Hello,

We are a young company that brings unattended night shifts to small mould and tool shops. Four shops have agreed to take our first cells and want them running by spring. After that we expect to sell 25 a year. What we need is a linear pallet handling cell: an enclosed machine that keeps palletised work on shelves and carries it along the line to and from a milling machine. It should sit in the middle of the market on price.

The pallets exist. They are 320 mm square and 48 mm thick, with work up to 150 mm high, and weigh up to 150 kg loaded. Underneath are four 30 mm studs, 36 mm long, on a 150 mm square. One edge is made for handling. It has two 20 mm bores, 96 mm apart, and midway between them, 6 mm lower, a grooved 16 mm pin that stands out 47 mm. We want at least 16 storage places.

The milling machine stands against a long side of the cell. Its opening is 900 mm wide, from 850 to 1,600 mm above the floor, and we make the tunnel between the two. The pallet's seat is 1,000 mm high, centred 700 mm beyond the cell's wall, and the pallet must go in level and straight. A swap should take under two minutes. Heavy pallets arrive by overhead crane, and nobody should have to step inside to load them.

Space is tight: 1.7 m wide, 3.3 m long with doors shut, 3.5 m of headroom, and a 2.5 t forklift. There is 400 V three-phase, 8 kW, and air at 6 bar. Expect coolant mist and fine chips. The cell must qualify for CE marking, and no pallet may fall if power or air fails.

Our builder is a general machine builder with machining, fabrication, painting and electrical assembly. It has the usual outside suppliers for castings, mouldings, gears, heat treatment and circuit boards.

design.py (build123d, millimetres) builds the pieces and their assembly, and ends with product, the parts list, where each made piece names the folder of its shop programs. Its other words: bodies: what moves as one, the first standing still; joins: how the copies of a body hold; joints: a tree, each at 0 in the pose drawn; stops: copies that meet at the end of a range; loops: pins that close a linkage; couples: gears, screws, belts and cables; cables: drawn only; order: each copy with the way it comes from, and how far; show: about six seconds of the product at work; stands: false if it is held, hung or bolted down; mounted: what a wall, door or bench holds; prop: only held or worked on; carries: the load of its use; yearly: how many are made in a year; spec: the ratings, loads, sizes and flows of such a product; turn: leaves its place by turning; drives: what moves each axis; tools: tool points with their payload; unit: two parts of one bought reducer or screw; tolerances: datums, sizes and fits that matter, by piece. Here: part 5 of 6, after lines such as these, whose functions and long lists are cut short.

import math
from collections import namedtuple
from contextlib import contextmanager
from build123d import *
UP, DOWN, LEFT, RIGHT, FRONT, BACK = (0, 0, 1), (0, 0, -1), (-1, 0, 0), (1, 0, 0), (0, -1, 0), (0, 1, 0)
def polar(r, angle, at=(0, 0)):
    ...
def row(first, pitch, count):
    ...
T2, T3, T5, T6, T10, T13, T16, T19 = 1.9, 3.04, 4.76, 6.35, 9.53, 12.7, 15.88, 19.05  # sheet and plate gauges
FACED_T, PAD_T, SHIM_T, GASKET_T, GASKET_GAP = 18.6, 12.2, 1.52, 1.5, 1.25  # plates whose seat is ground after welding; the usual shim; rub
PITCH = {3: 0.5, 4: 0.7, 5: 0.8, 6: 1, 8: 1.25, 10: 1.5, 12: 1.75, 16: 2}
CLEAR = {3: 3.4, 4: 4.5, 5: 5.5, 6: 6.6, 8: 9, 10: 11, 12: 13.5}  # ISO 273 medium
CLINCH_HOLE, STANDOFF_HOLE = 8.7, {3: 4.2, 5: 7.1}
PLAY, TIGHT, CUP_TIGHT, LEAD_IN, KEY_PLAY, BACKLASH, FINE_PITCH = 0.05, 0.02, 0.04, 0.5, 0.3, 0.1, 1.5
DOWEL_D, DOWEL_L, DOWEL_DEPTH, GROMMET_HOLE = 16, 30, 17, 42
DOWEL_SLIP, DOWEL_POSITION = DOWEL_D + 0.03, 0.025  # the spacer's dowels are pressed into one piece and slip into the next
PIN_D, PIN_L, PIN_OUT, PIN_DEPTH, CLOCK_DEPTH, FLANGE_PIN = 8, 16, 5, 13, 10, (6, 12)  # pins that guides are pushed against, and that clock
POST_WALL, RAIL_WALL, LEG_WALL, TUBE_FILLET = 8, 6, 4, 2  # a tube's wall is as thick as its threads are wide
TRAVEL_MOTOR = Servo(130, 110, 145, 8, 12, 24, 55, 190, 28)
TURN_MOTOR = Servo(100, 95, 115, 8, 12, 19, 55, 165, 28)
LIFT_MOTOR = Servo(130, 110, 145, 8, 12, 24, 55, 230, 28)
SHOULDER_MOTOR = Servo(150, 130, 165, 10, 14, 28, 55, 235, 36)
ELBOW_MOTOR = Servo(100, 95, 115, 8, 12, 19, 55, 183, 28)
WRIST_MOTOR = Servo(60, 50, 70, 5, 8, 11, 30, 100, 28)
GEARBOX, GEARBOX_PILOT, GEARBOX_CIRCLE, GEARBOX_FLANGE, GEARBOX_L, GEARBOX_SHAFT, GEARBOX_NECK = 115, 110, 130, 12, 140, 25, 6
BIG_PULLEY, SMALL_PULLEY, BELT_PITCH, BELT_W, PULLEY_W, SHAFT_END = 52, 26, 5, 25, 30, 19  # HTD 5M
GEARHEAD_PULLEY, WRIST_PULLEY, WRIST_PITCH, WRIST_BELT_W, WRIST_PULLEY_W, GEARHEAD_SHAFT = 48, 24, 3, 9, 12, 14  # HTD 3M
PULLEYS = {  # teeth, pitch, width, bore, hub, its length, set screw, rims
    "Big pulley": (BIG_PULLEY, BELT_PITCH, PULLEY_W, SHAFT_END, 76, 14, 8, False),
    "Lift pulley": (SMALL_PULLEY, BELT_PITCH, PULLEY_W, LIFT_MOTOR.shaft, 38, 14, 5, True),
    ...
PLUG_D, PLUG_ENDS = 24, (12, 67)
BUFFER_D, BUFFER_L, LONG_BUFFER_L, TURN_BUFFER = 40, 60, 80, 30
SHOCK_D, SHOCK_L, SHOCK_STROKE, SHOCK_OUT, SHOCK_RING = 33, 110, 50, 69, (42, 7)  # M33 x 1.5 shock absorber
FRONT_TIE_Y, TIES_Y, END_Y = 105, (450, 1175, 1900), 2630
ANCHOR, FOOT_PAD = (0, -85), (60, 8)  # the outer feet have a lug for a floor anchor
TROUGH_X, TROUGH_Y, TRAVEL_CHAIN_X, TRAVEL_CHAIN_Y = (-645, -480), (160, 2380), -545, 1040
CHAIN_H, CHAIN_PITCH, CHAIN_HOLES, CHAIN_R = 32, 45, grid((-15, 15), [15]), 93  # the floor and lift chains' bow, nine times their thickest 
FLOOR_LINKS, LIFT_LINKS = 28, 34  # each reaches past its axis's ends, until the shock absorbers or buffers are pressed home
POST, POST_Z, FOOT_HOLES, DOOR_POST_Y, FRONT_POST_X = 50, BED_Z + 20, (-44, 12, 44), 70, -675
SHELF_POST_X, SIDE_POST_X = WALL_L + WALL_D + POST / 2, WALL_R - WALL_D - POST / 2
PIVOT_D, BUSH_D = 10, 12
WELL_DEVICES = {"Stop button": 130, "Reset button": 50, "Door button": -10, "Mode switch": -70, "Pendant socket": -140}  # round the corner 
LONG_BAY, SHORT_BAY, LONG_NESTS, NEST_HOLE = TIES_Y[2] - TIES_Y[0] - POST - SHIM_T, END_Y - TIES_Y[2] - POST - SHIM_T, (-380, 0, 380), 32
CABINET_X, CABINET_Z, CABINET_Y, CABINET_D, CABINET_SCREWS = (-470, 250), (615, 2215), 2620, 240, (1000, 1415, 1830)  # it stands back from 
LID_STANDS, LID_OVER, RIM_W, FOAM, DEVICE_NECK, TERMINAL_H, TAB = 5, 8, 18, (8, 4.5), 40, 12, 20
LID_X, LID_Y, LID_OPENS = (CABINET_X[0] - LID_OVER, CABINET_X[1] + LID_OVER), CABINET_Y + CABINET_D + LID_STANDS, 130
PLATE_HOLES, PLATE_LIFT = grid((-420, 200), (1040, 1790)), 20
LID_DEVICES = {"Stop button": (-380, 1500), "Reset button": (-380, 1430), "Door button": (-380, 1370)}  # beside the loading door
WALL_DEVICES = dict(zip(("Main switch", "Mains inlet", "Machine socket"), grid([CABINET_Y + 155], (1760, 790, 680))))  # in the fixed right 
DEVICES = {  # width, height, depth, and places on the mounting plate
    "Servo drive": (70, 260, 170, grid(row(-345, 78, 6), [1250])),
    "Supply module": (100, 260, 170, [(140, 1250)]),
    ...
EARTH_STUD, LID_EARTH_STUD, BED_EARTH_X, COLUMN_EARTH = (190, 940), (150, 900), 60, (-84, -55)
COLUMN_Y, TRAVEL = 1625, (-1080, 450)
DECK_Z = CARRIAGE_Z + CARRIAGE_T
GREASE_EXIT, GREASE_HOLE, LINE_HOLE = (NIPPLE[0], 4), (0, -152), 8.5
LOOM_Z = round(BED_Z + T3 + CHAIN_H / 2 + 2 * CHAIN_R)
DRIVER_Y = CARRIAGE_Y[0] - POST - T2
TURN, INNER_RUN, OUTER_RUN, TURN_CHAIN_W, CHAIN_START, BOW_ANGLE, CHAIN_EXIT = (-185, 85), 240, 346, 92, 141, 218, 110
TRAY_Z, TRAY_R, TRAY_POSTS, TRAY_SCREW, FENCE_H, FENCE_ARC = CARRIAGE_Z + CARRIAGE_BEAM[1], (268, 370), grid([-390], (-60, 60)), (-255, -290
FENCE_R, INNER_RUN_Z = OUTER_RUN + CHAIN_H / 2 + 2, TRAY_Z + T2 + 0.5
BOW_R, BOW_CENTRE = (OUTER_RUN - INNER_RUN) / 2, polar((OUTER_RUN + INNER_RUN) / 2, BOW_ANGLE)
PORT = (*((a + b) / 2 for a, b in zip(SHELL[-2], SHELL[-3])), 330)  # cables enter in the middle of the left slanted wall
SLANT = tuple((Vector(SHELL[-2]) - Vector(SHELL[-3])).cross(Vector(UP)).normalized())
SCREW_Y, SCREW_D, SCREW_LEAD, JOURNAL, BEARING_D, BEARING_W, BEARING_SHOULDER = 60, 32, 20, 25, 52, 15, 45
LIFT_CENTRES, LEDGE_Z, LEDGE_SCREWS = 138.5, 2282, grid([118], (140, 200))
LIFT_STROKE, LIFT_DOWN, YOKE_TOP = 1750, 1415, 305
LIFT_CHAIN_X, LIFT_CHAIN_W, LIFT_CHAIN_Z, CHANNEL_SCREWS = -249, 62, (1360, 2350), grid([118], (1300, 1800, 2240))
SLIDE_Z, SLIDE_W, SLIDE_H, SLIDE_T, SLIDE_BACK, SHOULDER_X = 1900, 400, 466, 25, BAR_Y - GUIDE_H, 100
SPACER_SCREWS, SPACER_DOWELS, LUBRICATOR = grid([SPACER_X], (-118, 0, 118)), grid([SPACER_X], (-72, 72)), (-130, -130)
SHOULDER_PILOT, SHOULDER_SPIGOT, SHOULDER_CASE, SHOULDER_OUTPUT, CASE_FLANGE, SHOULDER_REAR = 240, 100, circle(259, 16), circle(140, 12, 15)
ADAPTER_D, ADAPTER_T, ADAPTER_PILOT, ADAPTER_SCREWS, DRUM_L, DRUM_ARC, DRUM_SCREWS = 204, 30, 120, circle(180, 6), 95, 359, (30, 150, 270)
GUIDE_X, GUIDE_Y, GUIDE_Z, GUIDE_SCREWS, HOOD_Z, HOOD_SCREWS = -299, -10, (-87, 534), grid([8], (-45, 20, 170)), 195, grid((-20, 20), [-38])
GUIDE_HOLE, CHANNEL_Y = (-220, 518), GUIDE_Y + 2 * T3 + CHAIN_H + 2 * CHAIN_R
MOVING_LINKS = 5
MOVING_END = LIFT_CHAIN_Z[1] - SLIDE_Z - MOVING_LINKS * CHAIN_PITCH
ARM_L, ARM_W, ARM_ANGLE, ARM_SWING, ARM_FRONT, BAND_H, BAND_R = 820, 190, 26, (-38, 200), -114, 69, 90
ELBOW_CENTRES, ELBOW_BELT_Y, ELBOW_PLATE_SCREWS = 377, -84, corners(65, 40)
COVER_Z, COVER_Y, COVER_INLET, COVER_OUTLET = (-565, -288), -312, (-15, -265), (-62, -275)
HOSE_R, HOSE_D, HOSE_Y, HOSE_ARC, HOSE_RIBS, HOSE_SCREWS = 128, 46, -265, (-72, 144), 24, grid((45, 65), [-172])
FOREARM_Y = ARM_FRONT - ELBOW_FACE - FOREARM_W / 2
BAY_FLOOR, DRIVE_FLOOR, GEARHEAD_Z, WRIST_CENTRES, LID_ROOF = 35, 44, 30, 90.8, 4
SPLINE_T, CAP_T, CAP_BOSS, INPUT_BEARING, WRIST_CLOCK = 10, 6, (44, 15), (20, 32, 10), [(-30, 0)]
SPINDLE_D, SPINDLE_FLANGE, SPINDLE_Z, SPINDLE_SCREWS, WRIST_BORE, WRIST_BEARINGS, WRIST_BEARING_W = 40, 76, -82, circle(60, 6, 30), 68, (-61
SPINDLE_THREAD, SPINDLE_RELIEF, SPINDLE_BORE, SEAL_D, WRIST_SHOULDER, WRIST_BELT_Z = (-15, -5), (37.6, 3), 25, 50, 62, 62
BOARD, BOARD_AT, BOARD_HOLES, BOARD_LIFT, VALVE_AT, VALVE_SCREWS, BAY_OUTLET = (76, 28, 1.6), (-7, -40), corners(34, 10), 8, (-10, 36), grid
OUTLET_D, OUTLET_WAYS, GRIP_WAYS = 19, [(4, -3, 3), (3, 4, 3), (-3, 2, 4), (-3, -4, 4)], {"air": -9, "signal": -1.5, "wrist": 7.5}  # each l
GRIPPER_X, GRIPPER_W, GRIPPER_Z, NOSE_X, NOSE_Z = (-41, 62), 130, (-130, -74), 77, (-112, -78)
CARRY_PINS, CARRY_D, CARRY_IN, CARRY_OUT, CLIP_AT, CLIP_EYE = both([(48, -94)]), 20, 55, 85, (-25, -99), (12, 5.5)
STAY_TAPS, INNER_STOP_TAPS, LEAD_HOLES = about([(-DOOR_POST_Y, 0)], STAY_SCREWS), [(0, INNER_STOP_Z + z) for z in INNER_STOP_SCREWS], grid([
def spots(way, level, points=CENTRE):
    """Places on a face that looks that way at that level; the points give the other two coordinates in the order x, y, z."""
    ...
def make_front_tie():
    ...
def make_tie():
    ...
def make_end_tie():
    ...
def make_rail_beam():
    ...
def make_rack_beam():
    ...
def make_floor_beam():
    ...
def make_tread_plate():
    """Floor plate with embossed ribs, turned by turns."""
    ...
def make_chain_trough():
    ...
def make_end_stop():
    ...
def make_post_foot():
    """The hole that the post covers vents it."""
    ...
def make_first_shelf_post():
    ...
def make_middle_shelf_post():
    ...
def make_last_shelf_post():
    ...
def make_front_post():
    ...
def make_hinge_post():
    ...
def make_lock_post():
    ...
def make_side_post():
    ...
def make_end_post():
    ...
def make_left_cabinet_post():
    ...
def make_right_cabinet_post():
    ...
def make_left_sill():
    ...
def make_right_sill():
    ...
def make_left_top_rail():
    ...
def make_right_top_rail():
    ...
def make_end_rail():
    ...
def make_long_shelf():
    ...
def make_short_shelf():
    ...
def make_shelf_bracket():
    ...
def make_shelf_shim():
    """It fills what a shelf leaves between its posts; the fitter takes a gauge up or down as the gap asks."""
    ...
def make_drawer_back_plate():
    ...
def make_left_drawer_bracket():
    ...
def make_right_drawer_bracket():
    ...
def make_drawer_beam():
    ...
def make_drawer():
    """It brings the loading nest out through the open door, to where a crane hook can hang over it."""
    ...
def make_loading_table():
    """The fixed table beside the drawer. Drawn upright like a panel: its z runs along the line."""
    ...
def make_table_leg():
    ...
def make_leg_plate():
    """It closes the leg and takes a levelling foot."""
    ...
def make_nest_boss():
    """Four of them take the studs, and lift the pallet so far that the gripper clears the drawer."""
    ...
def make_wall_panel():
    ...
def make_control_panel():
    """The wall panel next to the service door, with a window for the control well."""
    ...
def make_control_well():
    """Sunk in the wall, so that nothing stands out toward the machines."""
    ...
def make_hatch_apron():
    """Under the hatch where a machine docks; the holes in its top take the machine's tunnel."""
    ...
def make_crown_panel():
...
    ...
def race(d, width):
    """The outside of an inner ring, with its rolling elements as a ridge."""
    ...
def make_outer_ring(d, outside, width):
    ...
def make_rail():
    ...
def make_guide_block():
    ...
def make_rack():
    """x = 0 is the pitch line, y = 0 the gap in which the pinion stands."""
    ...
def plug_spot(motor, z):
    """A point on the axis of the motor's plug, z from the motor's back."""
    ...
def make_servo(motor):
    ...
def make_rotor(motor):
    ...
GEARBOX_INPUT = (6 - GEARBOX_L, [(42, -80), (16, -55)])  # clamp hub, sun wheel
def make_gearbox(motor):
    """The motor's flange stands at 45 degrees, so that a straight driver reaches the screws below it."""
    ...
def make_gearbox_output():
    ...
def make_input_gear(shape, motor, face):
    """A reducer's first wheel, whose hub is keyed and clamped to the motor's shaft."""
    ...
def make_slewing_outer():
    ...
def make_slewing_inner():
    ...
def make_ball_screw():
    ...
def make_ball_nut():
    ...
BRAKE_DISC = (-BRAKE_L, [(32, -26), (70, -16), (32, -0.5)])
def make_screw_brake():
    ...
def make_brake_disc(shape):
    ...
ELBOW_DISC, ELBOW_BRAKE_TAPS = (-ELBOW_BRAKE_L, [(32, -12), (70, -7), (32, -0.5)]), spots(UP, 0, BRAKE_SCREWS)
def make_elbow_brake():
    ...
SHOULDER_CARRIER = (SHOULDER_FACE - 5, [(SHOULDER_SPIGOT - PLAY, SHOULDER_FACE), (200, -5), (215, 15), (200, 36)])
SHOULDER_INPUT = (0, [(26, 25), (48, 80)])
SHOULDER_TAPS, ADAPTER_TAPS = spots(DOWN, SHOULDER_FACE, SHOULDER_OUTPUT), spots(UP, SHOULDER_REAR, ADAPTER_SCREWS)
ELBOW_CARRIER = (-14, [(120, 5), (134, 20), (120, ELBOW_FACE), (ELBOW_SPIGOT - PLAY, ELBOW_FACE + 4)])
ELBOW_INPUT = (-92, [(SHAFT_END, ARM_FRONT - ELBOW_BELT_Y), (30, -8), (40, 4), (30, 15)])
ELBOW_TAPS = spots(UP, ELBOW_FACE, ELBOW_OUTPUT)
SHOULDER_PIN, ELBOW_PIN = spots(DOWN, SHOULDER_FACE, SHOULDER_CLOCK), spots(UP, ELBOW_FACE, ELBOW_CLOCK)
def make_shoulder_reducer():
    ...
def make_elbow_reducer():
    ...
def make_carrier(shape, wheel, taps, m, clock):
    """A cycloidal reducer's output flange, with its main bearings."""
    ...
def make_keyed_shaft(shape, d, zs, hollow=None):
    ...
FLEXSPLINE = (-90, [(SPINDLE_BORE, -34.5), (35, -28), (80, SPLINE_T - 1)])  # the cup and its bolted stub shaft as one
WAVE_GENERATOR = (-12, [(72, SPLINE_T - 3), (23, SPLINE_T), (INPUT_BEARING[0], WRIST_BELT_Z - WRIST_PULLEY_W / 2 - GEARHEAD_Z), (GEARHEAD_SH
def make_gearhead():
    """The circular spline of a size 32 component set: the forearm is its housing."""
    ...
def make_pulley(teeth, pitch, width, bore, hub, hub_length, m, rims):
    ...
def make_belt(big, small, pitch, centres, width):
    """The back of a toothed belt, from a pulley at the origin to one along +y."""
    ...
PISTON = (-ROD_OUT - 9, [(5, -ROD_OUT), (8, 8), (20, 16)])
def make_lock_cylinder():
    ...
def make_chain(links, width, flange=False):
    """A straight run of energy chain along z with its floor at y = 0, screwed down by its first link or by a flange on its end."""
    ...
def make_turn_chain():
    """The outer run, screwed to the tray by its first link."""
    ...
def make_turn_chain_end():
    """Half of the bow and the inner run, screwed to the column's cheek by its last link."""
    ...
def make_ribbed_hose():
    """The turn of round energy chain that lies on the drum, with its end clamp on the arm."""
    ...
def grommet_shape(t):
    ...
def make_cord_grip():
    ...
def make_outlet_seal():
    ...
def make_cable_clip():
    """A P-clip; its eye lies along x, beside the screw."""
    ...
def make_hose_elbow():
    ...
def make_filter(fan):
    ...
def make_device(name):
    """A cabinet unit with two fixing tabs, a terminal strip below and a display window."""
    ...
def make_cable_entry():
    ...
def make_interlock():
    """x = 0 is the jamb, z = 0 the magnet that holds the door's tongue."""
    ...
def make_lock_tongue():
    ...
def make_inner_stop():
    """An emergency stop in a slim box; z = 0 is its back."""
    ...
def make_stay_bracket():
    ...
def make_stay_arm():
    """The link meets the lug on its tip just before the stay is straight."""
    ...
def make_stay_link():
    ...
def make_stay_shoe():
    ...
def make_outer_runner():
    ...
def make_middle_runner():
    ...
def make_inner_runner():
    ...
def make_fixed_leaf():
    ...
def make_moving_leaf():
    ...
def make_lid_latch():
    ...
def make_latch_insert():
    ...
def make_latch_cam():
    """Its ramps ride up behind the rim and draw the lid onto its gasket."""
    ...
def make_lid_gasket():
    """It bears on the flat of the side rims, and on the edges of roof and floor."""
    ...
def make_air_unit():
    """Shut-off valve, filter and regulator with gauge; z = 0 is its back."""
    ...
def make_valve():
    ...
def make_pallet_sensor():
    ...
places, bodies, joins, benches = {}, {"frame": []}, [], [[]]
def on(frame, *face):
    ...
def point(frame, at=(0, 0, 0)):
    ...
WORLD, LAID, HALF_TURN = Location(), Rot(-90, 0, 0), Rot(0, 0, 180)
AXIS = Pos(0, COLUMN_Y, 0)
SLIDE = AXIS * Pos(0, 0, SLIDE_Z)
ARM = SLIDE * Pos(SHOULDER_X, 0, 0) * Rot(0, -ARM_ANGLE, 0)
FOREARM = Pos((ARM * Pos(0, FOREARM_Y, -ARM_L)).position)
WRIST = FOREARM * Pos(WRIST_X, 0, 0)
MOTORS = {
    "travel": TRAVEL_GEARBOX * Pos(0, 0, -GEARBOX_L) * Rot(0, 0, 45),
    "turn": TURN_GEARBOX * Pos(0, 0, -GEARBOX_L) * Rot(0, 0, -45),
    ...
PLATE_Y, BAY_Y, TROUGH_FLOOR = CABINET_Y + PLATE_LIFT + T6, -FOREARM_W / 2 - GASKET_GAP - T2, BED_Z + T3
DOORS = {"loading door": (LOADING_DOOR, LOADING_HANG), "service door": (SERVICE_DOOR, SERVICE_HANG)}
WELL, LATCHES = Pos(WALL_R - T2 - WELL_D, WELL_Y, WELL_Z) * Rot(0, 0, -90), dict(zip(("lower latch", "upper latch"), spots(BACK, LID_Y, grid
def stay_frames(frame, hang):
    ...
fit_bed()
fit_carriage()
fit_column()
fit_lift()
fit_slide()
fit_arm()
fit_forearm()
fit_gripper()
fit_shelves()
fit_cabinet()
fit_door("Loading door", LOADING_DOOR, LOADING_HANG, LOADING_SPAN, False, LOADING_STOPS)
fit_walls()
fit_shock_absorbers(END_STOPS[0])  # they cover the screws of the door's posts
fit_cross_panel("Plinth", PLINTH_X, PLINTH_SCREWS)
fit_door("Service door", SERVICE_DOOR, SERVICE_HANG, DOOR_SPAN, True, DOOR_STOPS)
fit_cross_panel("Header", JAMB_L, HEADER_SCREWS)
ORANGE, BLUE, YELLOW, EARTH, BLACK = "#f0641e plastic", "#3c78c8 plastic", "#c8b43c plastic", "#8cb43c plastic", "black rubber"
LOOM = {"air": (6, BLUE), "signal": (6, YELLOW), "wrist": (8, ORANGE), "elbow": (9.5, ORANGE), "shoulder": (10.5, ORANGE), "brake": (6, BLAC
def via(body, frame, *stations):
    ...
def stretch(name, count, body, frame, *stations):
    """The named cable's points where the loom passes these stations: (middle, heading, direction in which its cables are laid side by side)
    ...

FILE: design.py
def loom(name, start, *end):
    x, floor, chain_y, arc = TRAVEL_CHAIN_X, TROUGH_FLOOR + CHAIN_H / 2, CHANNEL_Y - T3 - CHAIN_H / 2, lambda a: polar(1, a - 90)
    ways = [
        *start,
        *stretch(name, 10 * (name != "air"), "frame", WORLD, *END_RUN[:2]),
        *stretch(name, 10, "frame", WORLD, END_RUN[2], ((x, TRAVEL_CHAIN_Y + 20, floor), FRONT, RIGHT), ((x, FLOOR_BOW_Y, floor), FRONT, RIGHT)),
        *stretch(name, 10, "carriage", AXIS, *FLOOR_BOW, TRAY_RUN[0]),
        *stretch(name, 9, "carriage", AXIS, *TRAY_RUN[1:], *OUTER_STATIONS),
        *stretch(name, 9, "column", AXIS, ((*polar(BOW_R, BOW_ANGLE + 90, BOW_CENTRE), ON_EDGE), (*arc(BOW_ANGLE - 90), 0), DOWN)),
        *stretch(name, 9, "column", AXIS, *(((*polar(INNER_RUN, a), ON_EDGE), (*arc(a), 0), DOWN) for a in (BOW_ANGLE, 200, 180)), ((-INNER_RUN, CHAIN_EXIT + 10, ON_EDGE), BACK, DOWN)),
        *stretch(name, 5, "column", AXIS, ((-INNER_RUN, 180, 320), UP, BACK), ((-226, 170, 850), UP, BACK), ((-236, 185, 1150), UP, BACK), ((LIFT_CHAIN_X, chain_y, 1330), UP, RIGHT), *LIFT_BOW[:2]),
        *stretch(name, 5, "slide", AXIS, LIFT_BOW[2]),
        *stretch(name, 5, "slide", SLIDE, ((LIFT_CHAIN_X, MOVING_Y, 240), DOWN, RIGHT), ((LIFT_CHAIN_X, GUIDE_Y + 1, HOOD_Z - 3), (0, -1, -1), RIGHT), *HOSE_LOOP),
        *stretch(name, 4, "arm", HOSE, *(((*polar(HOSE_R, a), 0), (*arc(a), 0), UP) for a in row(HOSE_ARC[1], -27, 9))),
        *stretch(name, 4, "arm", ARM, ((*COVER_INLET, -195), DOWN, FRONT), ((*COVER_INLET, COVER_Z[1] - 8), DOWN, FRONT)),
        *stretch(name, 3, "arm", ARM, ((-70, COVER_OUTLET[1], -390), DOWN, FRONT), *(((*COVER_OUTLET, COVER_Z[0] + z), DOWN, FRONT) for z in (10, -4)), *ELBOW_LOOP),
        *(station for part in end for station in part),
    ]
    return {"d": LOOM[name][0], "finish": LOOM[name][1], "through": ways}


def lead(d, finish, *parts):
    return {"d": d, "finish": finish, "through": [station for part in parts for station in part]}


def sleeve(body, frame, stations):
    return via(body, frame, *(station[:2] for station in stations))


def into_column(z):
    """Round the left cheek and through the port in the column's back."""
    x, y, _ = PORT
    return via("column", AXIS, ((-232, 195, z - 75), (0.15, 1, 1.1)), ((-195, 248, z - 3), (1, 0.15, 0.2)), ((x, y, z), (-SLANT[0], -SLANT[1], 0)))


def plug(name, body, motor, end):
    return via(body, MOTORS[name], (plug_spot(motor, PLUG_ENDS[end]), (UP, DOWN)[end]))


HOSE, MOVING_Y, FIXED_Y = on(ARM, FRONT, HOSE_Y)[0], GUIDE_Y + T3 + CHAIN_H / 2, CHANNEL_Y - T3 - CHAIN_H / 2
FLOOR_BOW_Y = (TRAVEL_CHAIN_Y + COLUMN_Y + DRIVER_Y + math.pi * CHAIN_R - FLOOR_LINKS * CHAIN_PITCH) / 2
LIFT_BOW_Z = (LIFT_CHAIN_Z[0] + SLIDE_Z + MOVING_END - math.pi * CHAIN_R + LIFT_LINKS * CHAIN_PITCH) / 2
FLOOR_BOW = [((TRAVEL_CHAIN_X, FLOOR_BOW_Y - COLUMN_Y - CHAIN_R, LOOM_Z - CHAIN_R), UP, RIGHT), *(((TRAVEL_CHAIN_X, y, LOOM_Z), BACK, RIGHT) for y in (FLOOR_BOW_Y - COLUMN_Y, DRIVER_Y - 2 * CHAIN_PITCH))]
ON_EDGE = INNER_RUN_Z + TURN_CHAIN_W / 2
END_RUN = [((-200, 2630, 150), LEFT, DOWN), ((-440, 2575, 150), (-1, -0.8, 0), DOWN), ((TRAVEL_CHAIN_X, 2340, TROUGH_FLOOR + CHAIN_H / 2 + 10), FRONT, RIGHT)]
TRAY_RUN = [((TRAVEL_CHAIN_X, DRIVER_Y + 5, LOOM_Z), BACK, RIGHT), ((-500, -150, 226), (0.35, 1, 0), (1, 0, -1)), ((-430, 40, ON_EDGE), (0.3, 1, 0), DOWN), ((-375, 235, ON_EDGE), (0.35, 1, 0), DOWN), ((-302, 286, ON_EDGE), RIGHT, DOWN)]
OUTER_STATIONS = [((*polar(OUTER_RUN, a), ON_EDGE), (*polar(1, a + 90), 0), DOWN) for a in (CHAIN_START, 160, 180, 200, BOW_ANGLE)]
LIFT_BOW = [((LIFT_CHAIN_X, FIXED_Y, LIFT_BOW_Z), UP, RIGHT), ((LIFT_CHAIN_X, (FIXED_Y + MOVING_Y) / 2, LIFT_BOW_Z + CHAIN_R), FRONT, RIGHT), ((LIFT_CHAIN_X, MOVING_Y, LIFT_BOW_Z), DOWN, RIGHT)]
HOSE_LOOP = [((LIFT_CHAIN_X, GUIDE_Y - 42, 135), (0, -0.55, -0.83), RIGHT), ((-238, -185, 0), (0.3, -0.55, -0.75), (0.7, -0.4, 0.5)), ((-135, -250, -62), (1, -0.2, 0), FRONT)]
ELBOW_LOOP = [((-25, -355, -740), (0.3, -0.15, -1), (1, -0.5, 0.3)), ((0, -295, -ARM_L), BACK, RIGHT)]
UP_THE_POST = [((SHELF_POST_X + x, END_Y, LEAD_HOLES[k][1] + z), way) for x, k, z, way in ((75, 0, 0, LEFT), (22, 0, 0, LEFT), (-2, 0, 26, UP), (-2, 1, -26, UP), (22, 1, 0, RIGHT))]  # inside it, out of the pallet's way
BOARD_TOP, BAY_IN = BAY_Y + BOARD_LIFT + BOARD[2], BAY_Y + 8
SOCKETS = {"J1": (2, 7), "J2": (20, 7), "J3": (20, -7), "J4": (-20, -7)}  # on the gripper board: loom, pallet sensor, lock switch, valve


def socket(name, way):
    return (BOARD_AT[0] + SOCKETS[name][0], BOARD_TOP, BOARD_AT[1] - SOCKETS[name][1]), way


def out_of_bay(way):
    x, y = BAY_OUTLET[0] + OUTLET_WAYS[way][0], BAY_OUTLET[1] + OUTLET_WAYS[way][1]
    return [((x, y, -55), DOWN), ((x, y, -80), DOWN)]


def to_gripper(way, side, dz=0):
    """Out through the seal in the bay's floor, in an S under the forearm that is slack for the wrist's whole range, and through the clip on that side."""
    z = CLIP_AT[1] - CLIP_EYE[0] + dz
    slack = via("forearm", FOREARM, *out_of_bay(way), ((48, -72 * side, z + 5 * side), RIGHT), ((80, 20 * side, z + 5 * side), (0, side, 0)))
    return slack + via("gripper", WRIST, *(((CLIP_AT[0] + end, side * (GRIPPER_W / 2 + CLIP_EYE[1]), z), RIGHT) for end in (-6, 6)))


def into_bay(name):
    return [((GRIP_WAYS[name], y, 0), BACK) for y in (BAY_Y - 4, BAY_IN)]


def port(name, k=0, shift=0):
    """Where a wire plugs into the front of a cabinet unit."""
    x, z = DEVICES[name][3][k]
    return Vector(x, PLATE_Y + DEVICES[name][2], z + shift)


def link(a, b):
    """A wire between two ports, in the room under the lid."""
    way = Vector(b.X - a.X, 0, b.Z - a.Z).normalized()
    first, last = (Vector(at.X, WIRE_Y, at.Z) + way * 25 * sign for at, sign in ((a, 1), (b, -1)))
    return via("frame", WORLD, (a, BACK), (first, way), (last, way), (b, FRONT))


def neck_to_neck(body, necks):
    """The leads that run down a row of switches."""
    return [lead(6, YELLOW, via(body, WORLD, (Vector(upper) - (0, 0, 11), DOWN), (Vector(lower) + (0, 0, 11), DOWN))) for upper, lower in zip(necks, necks[1:])]


WIRE_Y = LID_Y - 27
LUG, LID_LUG = Vector(EARTH_STUD[0], CABINET_Y + T2 + 2, EARTH_STUD[1]), Vector(LID_EARTH_STUD[0], LID_Y - T2 - 2, LID_EARTH_STUD[1])
SWITCH, INLET, MACHINE_SOCKET = (Vector(CABINET_X[1] - DEVICE_NECK, *at) for at in WALL_DEVICES.values())
LID_NECKS, WELL_NECKS = [(x, LID_Y - 20, z) for x, z in LID_DEVICES.values()], [point(WELL, (0, -30, z)) for z in WELL_DEVICES.values()]
DRIVE_ROW = [*(("Servo drive", k) for k in range(6)), ("Supply module", 0)]
DRIVE_LEADS = [(5, "red plastic", 6), (5, BLACK, 6), (5, BLUE, 6), (5, "dark grey plastic", 6), (4, YELLOW, 5)]  # DC plus and minus of 6 mm2, 24 V, bus, torque-off; and how many hops each makes
LINKS = [
    (5, EARTH, port("Supply module", shift=-122), LUG + (0, 0, 7)),
    (8, BLACK, port("Circuit breaker", shift=-20), port("Power supply", shift=5)),
    *((d, finish, *(port(*unit, 36 * level + 18 * (k % 2) - 115) for unit in DRIVE_ROW[k:k + 2])) for level, (d, finish, hops) in enumerate(DRIVE_LEADS) for k in range(hops)),
    (4, BLUE, port("Power supply", shift=-20), port("Safety relay", shift=-20)),
    (4, BLUE, port("Power supply", shift=-40), port("Motion controller", shift=-40)),
    (5, BLUE, port("Power supply", shift=-50), port("Supply module", shift=70)),
    (5, "dark grey plastic", port("Motion controller", shift=-55), port("Servo drive", 0, 70)),
    (6, "dark grey plastic", port("Motion controller", shift=-5), port("Safety relay", shift=-5)),
    (4, YELLOW, port("Safety relay", shift=-55), port("Servo drive", 3, 70)),
]


# ======== Materials, finishes and bought units
S235, S355, DC01, C45, CRMO, AL6061, AL5052, NBR = "mild steel S235", "structural steel S355", "steel DC01", "steel C45", "alloy steel 42CrMo4", "aluminium 6061-T6", "aluminium 5052-H32", "rubber NBR"
RED, GREY, PALE, MOTOR_GREY = "#b8121e paint", "#c9cacb paint", "#e2e4e6 paint", "#5c6a72 paint"
BLACKENED, CHAIN, PALE_PLASTIC = "blackened steel", "black plastic", "#c4c8cf plastic"
SERVO = "servo motor 400 V {}, {} rpm, with 24 V brake and multi-turn absolute encoder"
UNITS = {
    "travel motor": SERVO.format("2 kW 6.4 Nm", 3000),
    "turn motor": SERVO.format("1 kW 3.2 Nm", 3000),
    "lift motor": SERVO.format("3 kW 9.5 Nm", 3000),
    "shoulder motor": SERVO.format("3 kW 14.3 Nm", 2000),
    "elbow motor": SERVO.format("1.5 kW 4.8 Nm", 3000),
    "wrist motor": SERVO.format("200 W 0.64 Nm", 3000),
    "travel gearbox": "planetary gearbox size 115, 10:1, with clamp hub",
    "turn gearbox": "planetary gearbox size 115, 25:1, with clamp hub",
    "slewing ring": "sealed crossed-roller slewing bearing 190 x 348 x 44, 114 outer teeth of module 3",
    "ball screw": "ball screw 32 x 20 with flanged nut DIN 69051-5, wipers and machined ends",
    "brake": "holding brake 24 V 32 Nm, closed without power, with keyed hub",
    "shoulder reducer": "cycloidal reducer 201:1, 2450 Nm, sealed, with main bearings and clamp hub",
    "elbow reducer": "cycloidal reducer 101:1, 780 Nm, sealed, with main bearings",
    "elbow brake": "slim holding brake 24 V 15 Nm, closed without power, with keyed hub",
    "gearhead": "strain wave gearbox size 32, component set with stub shafts, 160:1, 178 Nm, 484 Nm peak",
    "runners": "pair of telescopic slides 76 x 19 x 700, full extension, 225 kg, locking in and out",
    "stay": "folding door stay 280 with friction joint and stop",
    "hinge": "screw-on cabinet hinge 100, with a stop at 130 degrees",
    "latch": "quarter-turn cabinet latch M22 with square key insert and friction ring",
    "3804": "double-row angular-contact ball bearing 3804-2RS, 20 x 32 x 10",
    "cylinder": "compact air cylinder 20 x 15, extended by its spring, with reed switch",
    "7205": "angular-contact ball bearing 7205 B-2RS, 25 x 52 x 15",
    "6205": "deep-groove ball bearing 6205-2RS, 25 x 52 x 15",
    "32008": "taper roller bearing 32008 X, 40 x 68 x 19",
}


def made(folder, material, finish, **more):
    return {"folder": folder, "material": material, "finish": finish, **more}


def bought(name, finish, grams, threads=(), **more):
    return {"bought": name, "finish": finish, "grams": grams, "threads": threads, **more}


def tapped(where, m, depth, pitch=None):
    return [{"male": False, "d": m, "pitch": pitch or PITCH[m], "from": point(at), "to": point(at, (0, 0, -depth))} for at in where]


def male(m, start, end, pitch=None):
    return [{"male": True, "d": m, "pitch": pitch or PITCH[m], "from": [0, 0, start], "to": [0, 0, end]}]


def hub_thread(teeth, pitch, width, bore, hub, hub_length, m, rims):
    return tapped(spots(LEFT, -hub / 2, [(0, width + hub_length / 2)]), m, (hub - bore) / 2)


def joint(name, kind, parent, child, frame, axis, limits=None, **more):
    return {"name": name, "type": kind, "on": parent, "moves": child, "at": point(frame), "axis": axis, **({"range": limits} if limits else {}), **more}


def shaft(name, parent, frame, axis):
    return joint(name, "hinge", parent, name, frame, axis)


def stay_joints(door):
    arm, link = stay_frames(*DOORS[door])
    return [joint(f"{door} stay arm", "hinge", "frame", f"{door} stay arm", arm, UP), joint(f"{door} stay link", "hinge", f"{door} stay arm", f"{door} stay link", link, UP)]


def dowel_seats(*ends):
    return {"features": [{"at": [x, y, z], "d": d, "size": "H7", "position": DOWEL_POSITION} for y, d in ends for x, z in SPACER_DOWELS]}


def copies(piece, part):
    return [place * part for place in places[piece]]


SWING = [angle - ARM_ANGLE for angle in ARM_SWING]
# Hanging, it serves the machine, the drawer and the two lower shelves; standing, the three upper ones. It swings over in the aisle, with the column turned toward the service door
DRAWN_IN, ARM_UP = {"shoulder": -58, "elbow": -58}, {"shoulder": 170, "elbow": 170}
LIFT = (-LIFT_DOWN, LIFT_STROKE - LIFT_DOWN)
NEST_TRAVEL = TIES_Y[0] + (POST + LONG_BAY) / 2 + SHIM_T + FOREARM_Y - COLUMN_Y  # to the long bay's middle nest

if __name__ == "__main__":
    assembly = Compound(children=[
        *copies("Front tie", make_front_tie()),  # Front tie
        *copies("Tie", make_tie()),  # Tie
        *copies("End tie", make_end_tie()),  # End tie
        *copies("Rail beam", make_rail_beam()),  # Rail beam
        *copies("Rack beam", make_rack_beam()),  # Rack beam
        *copies("Floor beam", make_floor_beam()),  # Floor beam
        *copies("End stop", make_end_stop()),  # End stop
        *copies("Tread plate", make_tread_plate()),  # Tread plate
        *copies("Chain trough", make_chain_trough()),  # Chain trough
        *copies("Post foot", make_post_foot()),  # Post foot
        *copies("First shelf post", make_first_shelf_post()),  # First shelf post
        *copies("Middle shelf post", make_middle_shelf_post()),  # Middle shelf post
        *copies("Last shelf post", make_last_shelf_post()),  # Last shelf post
        *copies("Front post", make_front_post()),  # Front post
        *copies("Hinge post", make_hinge_post()),  # Hinge post
        *copies("Lock post", make_lock_post()),  # Lock post
        *copies("Side post", make_side_post()),  # Side post
        *copies("End post", make_end_post()),  # End post
        *copies("Left cabinet post", make_left_cabinet_post()),  # Left cabinet post
        *copies("Right cabinet post", make_right_cabinet_post()),  # Right cabinet post
        *copies("Left sill", make_left_sill()),  # Left sill
        *copies("Right sill", make_right_sill()),  # Right sill
        *copies("Left top rail", make_left_top_rail()),  # Left top rail
        *copies("Right top rail", make_right_top_rail()),  # Right top rail
        *copies("End rail", make_end_rail()),  # End rail
        *copies("Long shelf", make_long_shelf()),  # Long shelf
        *copies("Short shelf", make_short_shelf()),  # Short shelf
        *copies("Shelf bracket", make_shelf_bracket()),  # Shelf bracket
        *copies("Shelf shim", make_shelf_shim()),  # Shelf shim
        *copies("Drawer back plate", make_drawer_back_plate()),  # Drawer back plate
        *copies("Left drawer bracket", make_left_drawer_bracket()),  # Left drawer bracket
        *copies("Right drawer bracket", make_right_drawer_bracket()),  # Right drawer bracket
        *copies("Drawer beam", make_drawer_beam()),  # Drawer beam
        *copies("Drawer", make_drawer()),  # Drawer
        *copies("Table leg", make_table_leg()),  # Table leg
        *copies("Leg plate", make_leg_plate()),  # Leg plate
        *copies("Nest boss", make_nest_boss()),  # Nest boss
        *copies("Loading table", make_loading_table()),  # Loading table
        *copies("Wall panel", make_wall_panel()),  # Wall panel
        *copies("Control panel", make_control_panel()),  # Control panel
        *copies("Control well", make_control_well()),  # Control well
        *copies("Hatch apron", make_hatch_apron()),  # Hatch apron
        *copies("Crown panel", make_crown_panel()),  # Crown panel
        *copies("Hatch lintel", make_hatch_lintel()),  # Hatch lintel
        *copies("Door lintel", make_door_lintel()),  # Door lintel
        *copies("End panel", make_end_panel()),  # End panel
        *copies("Corner panel", make_corner_panel()),  # Corner panel
        *copies("Post cover", make_post_cover()),  # Post cover

        *copies("Header", make_header()),  # Header
        *copies("Corner skirt", make_corner_skirt()),  # Corner skirt
        *copies("Plinth", make_plinth()),  # Plinth
        *copies("Service door", make_service_door()),  # Service door
        *copies("Loading door", make_loading_door()),  # Loading door
        *copies("Pane", make_pane()),  # Pane
        *copies("Loading door stiffener", make_loading_door_stiffener()),  # Loading door stiffener
        *copies("Service door stiffener", make_door_stiffener()),  # Service door stiffener
        *copies("Pivot bracket", make_pivot_bracket()),  # Pivot bracket
        *copies("Cranked bracket", make_cranked_bracket()),  # Cranked bracket
        *copies("Pivot block", make_pivot_block()),  # Pivot block
        *copies("Handle arm", make_handle_arm()),  # Handle arm
        *copies("Handle bar", make_handle_bar()),  # Handle bar
        *copies("Cabinet", make_cabinet()),  # Cabinet
        *copies("Cabinet roof", make_cabinet_roof()),  # Cabinet roof
        *copies("Cabinet floor", make_cabinet_floor()),  # Cabinet floor
        *copies("Cabinet lid", make_cabinet_lid()),  # Cabinet lid
        *copies("Mounting plate", make_mounting_plate()),  # Mounting plate
        *copies("Carriage plate", make_carriage_plate()),  # Carriage plate
        *copies("Carriage beam", make_carriage_beam()),  # Carriage beam
        *copies("Drive plate", make_drive_plate()),  # Drive plate
        *copies("Driver post", make_driver_post()),  # Driver post
        *copies("Travel pinion", make_travel_pinion()),  # Travel pinion
        *copies("Turn pinion", make_turn_pinion()),  # Turn pinion
        *copies("Motor guard", make_motor_guard()),  # Motor guard
        *copies("Chain driver", make_chain_driver()),  # Chain driver
        *copies("Chain tray", make_chain_tray()),  # Chain tray
        *copies("Chain fence", make_chain_fence()),  # Chain fence
        *copies("Turntable", make_turntable()),  # Turntable
        *copies("Chain ledge", make_chain_ledge()),  # Chain ledge
        *copies("Turn dog", make_turn_dog()),  # Turn dog
        *copies("Turn stop", make_turn_stop()),  # Turn stop
        *copies("Column foot", make_column_foot()),  # Column foot
        *copies("Column cheek", make_column_cheek()),  # Column cheek
        *copies("Stop yoke", make_stop_yoke()),  # Stop yoke
        *copies("Left rail bar", make_left_rail_bar()),  # Left rail bar
        *copies("Right rail bar", make_right_rail_bar()),  # Right rail bar
        *copies("Column shell", make_column_shell()),  # Column shell
        *copies("Column web", make_column_web()),  # Column web
        *copies("Column lid", make_column_lid()),  # Column lid
        *copies("Motor ledge", make_motor_ledge()),  # Motor ledge
        *copies("Foot pad", make_foot_pad()),  # Foot pad
        *copies("Head pad", make_head_pad()),  # Head pad
        *copies("Top stop", make_top_stop()),  # Top stop
        *copies("Lift motor plate", make_lift_motor_plate()),  # Lift motor plate
        *copies("Foot mount", make_foot_mount()),  # Foot mount
        *copies("Head mount", make_head_mount()),  # Head mount
        *copies("Nut bracket", make_nut_bracket()),  # Nut bracket
        *copies("Bearing cap", make_bearing_cap()),  # Bearing cap
        *copies("Chain channel", make_chain_channel()),  # Chain channel
        *copies("Slide plate", make_slide_plate()),  # Slide plate
        *copies("Spacer", make_spacer()),  # Spacer
        *copies("Spacer post", make_spacer_post()),  # Spacer post
        *copies("Truss plate", make_truss_plate()),  # Truss plate
        *copies("Motor adapter", make_motor_adapter()),  # Motor adapter
        *copies("Hose drum", make_hose_drum()),  # Hose drum
        *copies("Drum rib", make_drum_rib()),  # Drum rib
        *copies("Chain guide", make_chain_guide()),  # Chain guide
        *copies("Arm face", make_arm_face()),  # Arm face
        *copies("Arm band", make_arm_band()),  # Arm band
        *copies("Arm back", make_arm_back()),  # Arm back
        *copies("Arm lid", make_arm_lid()),  # Arm lid
        *copies("Brake plate", make_brake_plate()),  # Brake plate
        *copies("Motor cover", make_motor_cover()),  # Motor cover
        *copies("Cover side", make_cover_side()),  # Cover side
        *copies("Hose bracket", make_hose_bracket()),  # Hose bracket
        *copies("Elbow motor plate", make_elbow_motor_plate()),  # Elbow motor plate
        *copies("Wrist motor plate", make_wrist_motor_plate()),  # Wrist motor plate
        *copies("Forearm", make_forearm()),  # Forearm
        *copies("Gearhead cap", make_gearhead_cap()),  # Gearhead cap
        *copies("Forearm lid", make_forearm_lid()),  # Forearm lid
        *copies("Bay cover", make_bay_cover()),  # Bay cover
        *copies("Bay gasket", make_bay_gasket()),  # Bay gasket
        *copies("Well cover", make_well_cover()),  # Well cover
        *copies("Well gasket", make_well_gasket()),  # Well gasket
        *copies("Gripper board", make_gripper_board()),  # Gripper board
        *copies("Wrist spindle", make_wrist_spindle()),  # Wrist spindle
        *copies("Gripper", make_gripper()),  # Gripper
        *copies("Carrying pin", make_carrying_pin()),  # Carrying pin
        *copies("Lock bolt", make_lock_bolt()),  # Lock bolt
        *copies("Rail", make_rail()),  # Rail
        *copies("Guide block", make_guide_block()),  # Guide block
        *copies("Rack", make_rack()),  # Rack
        *copies("Travel motor", make_servo(TRAVEL_MOTOR)),  # Travel motor
        *copies("Travel rotor", make_rotor(TRAVEL_MOTOR)),  # Travel rotor
        *copies("Turn motor", make_servo(TURN_MOTOR)),  # Turn motor
        *copies("Turn rotor", make_rotor(TURN_MOTOR)),  # Turn rotor
        *copies("Lift motor", make_servo(LIFT_MOTOR)),  # Lift motor
        *copies("Lift rotor", make_rotor(LIFT_MOTOR)),  # Lift rotor
        *copies("Shoulder motor", make_servo(SHOULDER_MOTOR)),  # Shoulder motor
        *copies("Shoulder rotor", make_rotor(SHOULDER_MOTOR)),  # Shoulder rotor
        *copies("Elbow motor", make_servo(ELBOW_MOTOR)),  # Elbow motor
        *copies("Elbow rotor", make_rotor(ELBOW_MOTOR)),  # Elbow rotor
        *copies("Wrist motor", make_servo(WRIST_MOTOR)),  # Wrist motor
        *copies("Wrist rotor", make_rotor(WRIST_MOTOR)),  # Wrist rotor
        *copies("Travel gearbox", make_gearbox(TRAVEL_MOTOR)),  # Travel gearbox
        *copies("Travel gearbox shaft", make_gearbox_output()),  # Travel gearbox shaft
        *copies("Travel sun wheel", make_input_gear(GEARBOX_INPUT, TRAVEL_MOTOR, -GEARBOX_L)),  # Travel sun wheel
        *copies("Turn gearbox", make_gearbox(TURN_MOTOR)),  # Turn gearbox
        *copies("Turn gearbox shaft", make_gearbox_output()),  # Turn gearbox shaft
        *copies("Turn sun wheel", make_input_gear(GEARBOX_INPUT, TURN_MOTOR, -GEARBOX_L)),  # Turn sun wheel
        *copies("Slewing outer ring", make_slewing_outer()),  # Slewing outer ring
        *copies("Slewing inner ring", make_slewing_inner()),  # Slewing inner ring
        *copies("Ball screw", make_ball_screw()),  # Ball screw
        *copies("Ball nut", make_ball_nut()),  # Ball nut
        *copies("Screw brake", make_screw_brake()),  # Screw brake
        *copies("Brake disc", make_brake_disc(BRAKE_DISC)),  # Brake disc
        *copies("Elbow brake", make_elbow_brake()),  # Elbow brake
        *copies("Elbow brake disc", make_brake_disc(ELBOW_DISC)),  # Elbow brake disc
        *copies("Head bearing inner", make_ring(*race(38, BEARING_W), JOURNAL)),  # Head bearing inner
        *copies("Head bearing outer", make_outer_ring(38, BEARING_D, BEARING_W)),  # Head bearing outer
        *copies("Foot bearing inner", make_ring(*race(34, BEARING_W), JOURNAL)),  # Foot bearing inner
        *copies("Foot bearing outer", make_outer_ring(34, BEARING_D, BEARING_W)),  # Foot bearing outer
        *copies("Screw locknut", make_locknut(JOURNAL, 38, 12)),  # Screw locknut
        *copies("Shoulder reducer", make_shoulder_reducer()),  # Shoulder reducer
        *copies("Shoulder flange", make_carrier(SHOULDER_CARRIER, SHOULDER_INPUT, SHOULDER_TAPS, 12, SHOULDER_PIN)),  # Shoulder flange
        *copies("Shoulder input gear", make_input_gear(SHOULDER_INPUT, SHOULDER_MOTOR, SHOULDER_REAR + ADAPTER_T)),  # Shoulder input gear
        *copies("Elbow reducer", make_elbow_reducer()),  # Elbow reducer
        *copies("Elbow flange", make_carrier(ELBOW_CARRIER, ELBOW_INPUT, ELBOW_TAPS, 10, ELBOW_PIN)),  # Elbow flange
        *copies("Elbow input shaft", make_keyed_shaft(ELBOW_INPUT, SHAFT_END, (-90, -34))),  # Elbow input shaft
        *copies("Wrist gearhead", make_gearhead()),  # Wrist gearhead
        *copies("Flexspline", make_keyed_shaft(FLEXSPLINE, SPINDLE_BORE, (-88, -40), WAVE_GENERATOR)),  # Flexspline
        *copies("Wave generator", make_keyed_shaft(WAVE_GENERATOR, GEARHEAD_SHAFT, (28, 43))),  # Wave generator
        *copies("Input bearing inner", make_ring(*race(24, INPUT_BEARING[2]), INPUT_BEARING[0])),  # Input bearing inner
        *copies("Input bearing outer", make_outer_ring(24, *INPUT_BEARING[1:])),  # Input bearing outer
        *copies("Wrist bearing cone", make_ring(*race(56, WRIST_BEARING_W), SPINDLE_D)),  # Wrist bearing cone
        *copies("Wrist bearing cup", make_outer_ring(56, WRIST_BORE, WRIST_BEARING_W)),  # Wrist bearing cup
        *copies("Wrist seal", make_ring(0, [(WRIST_BORE, 7)], SEAL_D, LEAD_IN)),  # Wrist seal
        *copies("Wrist locknut", make_locknut(SPINDLE_D, 55, 9)),  # Wrist locknut
        *copies("Big pulley", make_pulley(*PULLEYS["Big pulley"])),  # Big pulley
        *copies("Lift pulley", make_pulley(*PULLEYS["Lift pulley"])),  # Lift pulley
        *copies("Elbow pulley", make_pulley(*PULLEYS["Elbow pulley"])),  # Elbow pulley
        *copies("Gearhead pulley", make_pulley(*PULLEYS["Gearhead pulley"])),  # Gearhead pulley
        *copies("Wrist pulley", make_pulley(*PULLEYS["Wrist pulley"])),  # Wrist pulley
        *copies("Lift belt", make_belt(BIG_PULLEY, SMALL_PULLEY, BELT_PITCH, LIFT_CENTRES, BELT_W)),  # Lift belt
        *copies("Elbow belt", make_belt(BIG_PULLEY, SMALL_PULLEY, BELT_PITCH, ELBOW_CENTRES, BELT_W)),  # Elbow belt
        *copies("Wrist belt", make_belt(GEARHEAD_PULLEY, WRIST_PULLEY, WRIST_PITCH, WRIST_CENTRES, WRIST_BELT_W)),  # Wrist belt
        *copies("Lock cylinder", make_lock_cylinder()),  # Lock cylinder
        *copies("Lock piston", make_ring(*PISTON)),  # Lock piston
        *copies("Floor chain", make_chain(6, 112)),  # Floor chain
        *copies("Floor chain end", make_chain(2, 112, True)),  # Floor chain end
        *copies("Turn chain", make_turn_chain()),  # Turn chain
        *copies("Turn chain end", make_turn_chain_end()),  # Turn chain end
        *copies("Lift chain", make_chain((LIFT_CHAIN_Z[1] - LIFT_CHAIN_Z[0]) // CHAIN_PITCH, LIFT_CHAIN_W)),  # Lift chain
        *copies("Lift chain end", make_chain(MOVING_LINKS, LIFT_CHAIN_W)),  # Lift chain end
        *copies("Ribbed hose", make_ribbed_hose()),  # Ribbed hose
        *copies("Hose elbow", make_hose_elbow()),  # Hose elbow
        *copies("Grommet", make_ring(*grommet_shape(T2), GROMMET_HOLE - 6)),  # Grommet
        *copies("Table grommet", make_ring(*grommet_shape(T3), GROMMET_HOLE - 6)),  # Table grommet
        *copies("Line grommet", make_ring(-RAIL_WALL - 2, [(LINE_HOLE + 1.5, -RAIL_WALL), (LINE_HOLE, 0), (LINE_HOLE + 4, 2)], 4.5)),  # Line grommet
        *copies("Cord grip", make_cord_grip()),  # Cord grip
        *copies("Outlet seal", make_outlet_seal()),  # Outlet seal
        *copies("Cable clip", make_cable_clip()),  # Cable clip
        *copies("Tray spacer", make_ring(0, [(16, TRAY_Z - DECK_Z)], CLEAR[6])),  # Tray spacer
        *copies("Buffer", make_ring(-16, [(8, 0), (BUFFER_D, BUFFER_L)], edge=1)),  # Buffer
        *copies("Long buffer", make_ring(-16, [(8, 0), (BUFFER_D, LONG_BUFFER_L)], edge=1)),  # Long buffer
        *copies("Turn buffer", make_ring(-16, [(8, 0), (TURN_BUFFER, TURN_BUFFER)], edge=1)),  # Turn buffer
        *copies("Shock absorber", make_shock_absorber()),  # Shock absorber
        *copies("Shock ring", make_locknut(SHOCK_D, *SHOCK_RING)),  # Shock ring
        *copies("Levelling foot", make_ring(0, [FOOT_PAD, (16, 52)], edge=1)),  # Levelling foot
        *copies("Anchor foot", make_anchor_foot()),  # Anchor foot
        *copies("Grease nipple", make_ring(-6, [(8, 0), (12, 5), (5, 8), (6.5, 12)], edge=0.5)),  # Grease nipple
        *copies("Lubricator", make_ring(-10, [(8, 0), (14, 10), (26, 45)], edge=1)),  # Lubricator
        *copies("Filter fan", make_filter(True)),  # Filter fan
        *copies("Outlet filter", make_filter(False)),  # Outlet filter
        *copies("Servo drive", make_device("Servo drive")),  # Servo drive
        *copies("Supply module", make_device("Supply module")),  # Supply module
        *copies("Motion controller", make_device("Motion controller")),  # Motion controller
        *copies("Safety relay", make_device("Safety relay")),  # Safety relay
        *copies("Power supply", make_device("Power supply")),  # Power supply
        *copies("Circuit breaker", make_device("Circuit breaker")),  # Circuit breaker
        *copies("Cable entry", make_cable_entry()),  # Cable entry
        *copies("Main switch", make_ring(-DEVICE_NECK, [(22, 0), (64, 12), (40, 36)], edge=1)),  # Main switch
        *copies("Stop button", make_ring(-DEVICE_NECK, [(22, 0), (30, 18), (40, 32)], edge=1)),  # Stop button
        *copies("Reset button", make_ring(-DEVICE_NECK, [(22, 0), (30, 10), (22, 13)], edge=1)),  # Reset button
        *copies("Door button", make_ring(-DEVICE_NECK, [(22, 0), (30, 10), (22, 13)], edge=1)),  # Door button
        *copies("Mode switch", make_ring(-DEVICE_NECK, [(22, 0), (30, 12), (18, 24)], edge=1)),  # Mode switch
        *copies("Pendant socket", make_ring(-DEVICE_NECK, [(22, 0), (30, 5), (24, 22)], edge=1)),  # Pendant socket
        *copies("Machine socket", make_ring(-DEVICE_NECK, [(22, 0), (30, 5), (24, 22)], edge=1)),  # Machine socket
        *copies("Inner stop", make_inner_stop()),  # Inner stop
        *copies("Mains inlet", make_ring(-DEVICE_NECK, [(22, 0), (36, 5), (28, 40)], edge=1)),  # Mains inlet
        *copies("Panel nut", make_locknut(22, 30, 6)),  # Panel nut
        *copies("Fixed leaf", make_fixed_leaf()),  # Fixed leaf
        *copies("Moving leaf", make_moving_leaf()),  # Moving leaf
        *copies("Lid latch", make_lid_latch()),  # Lid latch
        *copies("Latch insert", make_latch_insert()),  # Latch insert
        *copies("Latch cam", make_latch_cam()),  # Latch cam
        *copies("Lid gasket", make_lid_gasket()),  # Lid gasket
        *copies("Interlock", make_interlock()),  # Interlock
        *copies("Lock tongue", make_lock_tongue()),  # Lock tongue
        *copies("Stay bracket", make_stay_bracket()),  # Stay bracket
        *copies("Stay arm", make_stay_arm()),  # Stay arm
        *copies("Stay link", make_stay_link()),  # Stay link
        *copies("Stay shoe", make_stay_shoe()),  # Stay shoe
        *copies("Outer runner", make_outer_runner()),  # Outer runner
        *copies("Middle runner", make_middle_runner()),  # Middle runner
        *copies("Inner runner", make_inner_runner()),  # Inner runner
        *copies("Air unit", make_air_unit()),  # Air unit
        *copies("Gripper valve", make_valve()),  # Gripper valve
        *copies("Pallet sensor", make_pallet_sensor()),  # Pallet sensor
        *copies("Pivot bush", make_ring(-1, [(18, 0), (BUSH_D, 17)], PIVOT_D + 0.08)),  # Pivot bush
        *copies("Pivot pin", make_ring(0, [(PIVOT_D, 40)], edge=1)),  # Pivot pin
        *copies("Dowel", make_ring(0, [(DOWEL_D, DOWEL_L)], edge=1)),  # Dowel
        *copies("Locating pin", make_ring(0, [(PIN_D, PIN_L)], edge=0.8)),  # Locating pin
        *copies("Flange pin", make_ring(0, [FLANGE_PIN], edge=0.6)),  # Flange pin
        *copies("Clinch stud", make_ring(0, [(5, 18)])),  # Clinch stud
        *copies("Short clinch stud", make_ring(0, [(5, 12)])),  # Short clinch stud
        *copies("Clinch nut", make_ring(-0.9, [(CLINCH_HOLE, 0), (11, 4)], 6)),  # Clinch nut
        *copies("Plate standoff", make_ring(0, [(STANDOFF_HOLE[5], PLATE_LIFT)], 5)),  # Plate standoff
        *copies("Board standoff", make_ring(0, [(STANDOFF_HOLE[3], BOARD_LIFT)], 3)),  # Board standoff
        *copies("Nut M5", make_nut(5, 8, 4.7)),  # Nut M5
        *copies("Nut M16", make_nut(16, 24, 14.8)),  # Nut M16
        *copies("Pallet", make_pallet()),  # Pallet
        *copies("Pallet stud", make_pallet_stud()),  # Pallet stud
        *copies("Gripping pin", make_gripping_pin()),  # Gripping pin
        *copies("Workpiece", make_workpiece()),  # Workpiece
        *copies("Earth stud", make_ring(0, [(5, 18)])),  # Earth stud
        *copies("Earth lug", make_ring(0, [(18, 2)], 5.3)),  # Earth lug
        *copies("Button screw M4x10", make_button_screw(4, 10)),  # Button screw M4x10
        *copies("Button screw M5x8", make_button_screw(5, 8)),  # Button screw M5x8
        *copies("Button screw M5x10", make_button_screw(5, 10)),  # Button screw M5x10
        *copies("Button screw M5x12", make_button_screw(5, 12)),  # Button screw M5x12
        *copies("Button screw M6x12", make_button_screw(6, 12)),  # Button screw M6x12
        *copies("Button screw M6x20", make_button_screw(6, 20)),  # Button screw M6x20
        *copies("Button screw M6x25", make_button_screw(6, 25)),  # Button screw M6x25
        *copies("Cap screw M3x6", make_cap_screw(3, 6)),  # Cap screw M3x6
        *copies("Cap screw M4x16", make_cap_screw(4, 16)),  # Cap screw M4x16
        *copies("Cap screw M4x25", make_cap_screw(4, 25)),  # Cap screw M4x25
        *copies("Cap screw M4x55", make_cap_screw(4, 55)),  # Cap screw M4x55
        *copies("Cap screw M5x10", make_cap_screw(5, 10)),  # Cap screw M5x10
        *copies("Cap screw M5x12", make_cap_screw(5, 12)),  # Cap screw M5x12
        *copies("Cap screw M5x14", make_cap_screw(5, 14)),  # Cap screw M5x14
        *copies("Cap screw M5x25", make_cap_screw(5, 25)),  # Cap screw M5x25
        *copies("Cap screw M5x50", make_cap_screw(5, 50)),  # Cap screw M5x50
        *copies("Cap screw M6x30", make_cap_screw(6, 30)),  # Cap screw M6x30
        *copies("Cap screw M6x50", make_cap_screw(6, 50)),  # Cap screw M6x50
        *copies("Cap screw M6x60", make_cap_screw(6, 60)),  # Cap screw M6x60
        *copies("Cap screw M8x12", make_cap_screw(8, 12)),  # Cap screw M8x12
        *copies("Cap screw M8x16", make_cap_screw(8, 16)),  # Cap screw M8x16
        *copies("Cap screw M8x20", make_cap_screw(8, 20)),  # Cap screw M8x20
        *copies("Cap screw M8x25", make_cap_screw(8, 25)),  # Cap screw M8x25
        *copies("Cap screw M8x30", make_cap_screw(8, 30)),  # Cap screw M8x30
        *copies("Cap screw M8x35", make_cap_screw(8, 35)),  # Cap screw M8x35
        *copies("Cap screw M8x50", make_cap_screw(8, 50)),  # Cap screw M8x50
        *copies("Cap screw M8x60", make_cap_screw(8, 60)),  # Cap screw M8x60
        *copies("Cap screw M8x80", make_cap_screw(8, 80)),  # Cap screw M8x80
        *copies("Cap screw M10x30", make_cap_screw(10, 30)),  # Cap screw M10x30
        *copies("Cap screw M10x40", make_cap_screw(10, 40)),  # Cap screw M10x40
        *copies("Cap screw M10x45", make_cap_screw(10, 45)),  # Cap screw M10x45
        *copies("Cap screw M10x100", make_cap_screw(10, 100)),  # Cap screw M10x100
        *copies("Cap screw M12x35", make_cap_screw(12, 35)),  # Cap screw M12x35
        *copies("Cap screw M12x40", make_cap_screw(12, 40)),  # Cap screw M12x40
        *copies("Cap screw M12x55", make_cap_screw(12, 55)),  # Cap screw M12x55
        *copies("Cap screw M12x160", make_cap_screw(12, 160)),  # Cap screw M12x160
        *copies("Rail screw M8x35", make_cap_screw(8, 35)),  # Rail screw M8x35
        *copies("Set screw M3x5", make_set_screw(3, 5)),  # Set screw M3x5
        *copies("Set screw M4x6", make_set_screw(4, 6)),  # Set screw M4x6
        *copies("Set screw M5x8", make_set_screw(5, 8)),  # Set screw M5x8
        *copies("Set screw M6x8", make_set_screw(6, 8)),  # Set screw M6x8
        *copies("Set screw M6x10", make_set_screw(6, 10)),  # Set screw M6x10
        *copies("Set screw M8x25", make_set_screw(8, 25)),  # Set screw M8x25
        *copies("Work screw M10x50", make_cap_screw(10, 50)),  # Work screw M10x50
    ])

product = {
    "name": "Linear pallet handling cell, 150 kg",
    "yearly": 25,
    "pieces": {
        "Front tie": made("front_tie", S235, RED),
        "Tie": made("tie", S235, RED),
        "End tie": made("end_tie", S235, RED),
        "Rail beam": made("rail_beam", S235, RED),
        "Rack beam": made("rack_beam", S235, RED),
        "Floor beam": made("floor_beam", S235, RED),
        "End stop": made("end_stop", S235, RED),
        "Tread plate": made("tread_plate", AL5052, "aluminium"),
        "Chain trough": made("chain_trough", DC01, RED),
        "Post foot": made("post_foot", S235, GREY),
        "First shelf post": made("first_shelf_post", S235, GREY),
        "Middle shelf post": made("middle_shelf_post", S235, GREY),
        "Last shelf post": made("last_shelf_post", S235, GREY),
        "Front post": made("front_post", S235, GREY),
        "Hinge post": made("hinge_post", S235, GREY),
        "Lock post": made("lock_post", S235, GREY),
        "Side post": made("side_post", S235, GREY),
        "End post": made("end_post", S235, GREY),
        "Left cabinet post": made("left_cabinet_post", S235, GREY),
        "Right cabinet post": made("right_cabinet_post", S235, GREY),
        "Left sill": made("left_sill", S235, RED),
        "Right sill": made("right_sill", S235, RED),
        "Left top rail": made("left_top_rail", S235, GREY),
        "Right top rail": made("right_top_rail", S235, GREY),
        "End rail": made("end_rail", S235, GREY),
        "Long shelf": made("long_shelf", S235, GREY),
        "Short shelf": made("short_shelf", S235, GREY),
        "Shelf bracket": made("shelf_bracket", S235, GREY),
        "Shelf shim": made("shelf_shim", DC01, "zinc steel"),
        "Drawer back plate": made("drawer_back_plate", S235, GREY),
        "Left drawer bracket": made("left_drawer_bracket", S235, GREY),
        "Right drawer bracket": made("right_drawer_bracket", S235, GREY),
        "Drawer beam": made("drawer_beam", S235, GREY),
        "Drawer": made("drawer", S235, GREY),
        "Table leg": made("table_leg", S235, GREY),
        "Leg plate": made("leg_plate", S235, GREY, threads=tapped(spots(UP, 0), 16, T16)),
        "Nest boss": made("nest_boss", S235, GREY),
        "Loading table": made("loading_table", DC01, GREY),
        "Wall panel": made("wall_panel", DC01, GREY),
        "Control panel": made("control_panel", DC01, GREY),
        "Control well": made("control_well", DC01, GREY),
        "Hatch apron": made("hatch_apron", DC01, GREY),
        "Crown panel": made("crown_panel", DC01, GREY),
        "Hatch lintel": made("hatch_lintel", DC01, GREY),
        "Door lintel": made("door_lintel", DC01, GREY),
        "End panel": made("end_panel", DC01, GREY),
        "Corner panel": made("corner_panel", DC01, GREY),
        "Post cover": made("post_cover", DC01, GREY),
        "Header": made("header", DC01, GREY),
        "Corner skirt": made("corner_skirt", DC01, RED),
        "Plinth": made("plinth", DC01, RED),
        "Service door": made("service_door", DC01, RED),
        "Loading door": made("loading_door", DC01, "#30342e paint"),
        "Pane": made("pane", "PC", "clear"),
        "Loading door stiffener": made("loading_door_stiffener", S235, "#30342e paint"),
        "Service door stiffener": made("door_stiffener", S235, RED),
        "Pivot bracket": made("pivot_bracket", S235, RED),
        "Pivot block": made("pivot_block", S235, RED),
        "Handle arm": made("handle_arm", AL6061, "aluminium"),
        "Handle bar": made("handle_bar", "stainless steel 304", "stainless steel"),
        "Cabinet": made("cabinet", DC01, GREY),
        "Cabinet roof": made("cabinet_roof", DC01, GREY),
        "Cabinet floor": made("cabinet_floor", DC01, GREY),
        "Cabinet lid": made("cabinet_lid", DC01, GREY),
        "Mounting plate": made("mounting_plate", AL5052, "aluminium"),
        "Carriage plate": made("carriage_plate", S235, RED),
        "Carriage beam": made("carriage_beam", S235, RED),
        "Drive plate": made("drive_plate", S235, RED),
        "Driver post": made("driver_post", S235, RED),
        "Travel pinion": made("travel_pinion", CRMO, "steel"),
        "Turn pinion": made("turn_pinion", CRMO, "steel"),
        "Motor guard": made("motor_guard", DC01, GREY),
        "Chain driver": made("chain_driver", DC01, GREY),
        "Chain tray": made("chain_tray", DC01, RED),
        "Chain fence": made("chain_fence", DC01, RED),
        "Turntable": made("turntable", S235, RED),
        "Chain ledge": made("chain_ledge", S235, RED),
        "Turn dog": made("turn_dog", S235, RED),
        "Turn stop": made("turn_stop", S235, RED),
        "Column foot": made("column_foot", S235, RED),
        "Column cheek": made("column_cheek", S235, RED),
        "Stop yoke": made("stop_yoke", S235, RED),
        "Left rail bar": made("left_rail_bar", S235, PALE),
        "Right rail bar": made("right_rail_bar", S235, PALE),
        "Column shell": made("column_shell", S235, PALE),
        "Column web": made("column_web", S235, PALE),
        "Column lid": made("column_lid", DC01, PALE),
        "Motor ledge": made("motor_ledge", S235, PALE),
        "Foot pad": made("foot_pad", S235, PALE),
        "Head pad": made("head_pad", S235, PALE),
        "Top stop": made("top_stop", S235, "zinc steel"),
        "Lift motor plate": made("lift_motor_plate", S235, "zinc steel"),
        "Foot mount": made("foot_mount", C45, BLACKENED),
        "Head mount": made("head_mount", C45, BLACKENED),
        "Nut bracket": made("nut_bracket", C45, BLACKENED),
        "Bearing cap": made("bearing_cap", S235, BLACKENED),
        "Chain channel": made("chain_channel", DC01, "dark grey paint"),
        "Slide plate": made("slide_plate", S235, RED),
        "Spacer": made("spacer", S235, RED),
        "Spacer post": made("spacer_post", S235, BLACKENED),
        "Truss plate": made("truss_plate", S355, RED),
        "Motor adapter": made("motor_adapter", AL6061, "aluminium"),
        "Hose drum": made("hose_drum", DC01, RED),
        "Drum rib": made("drum_rib", DC01, RED),
        "Chain guide": made("chain_guide", DC01, RED),
        "Arm face": made("arm_face", S235, RED),
        "Arm band": made("arm_band", S235, RED),
        "Arm back": made("arm_back", S235, RED),
        "Arm lid": made("arm_lid", DC01, RED),
        "Brake plate": made("brake_plate", S235, RED),
        "Motor cover": made("motor_cover", DC01, RED),
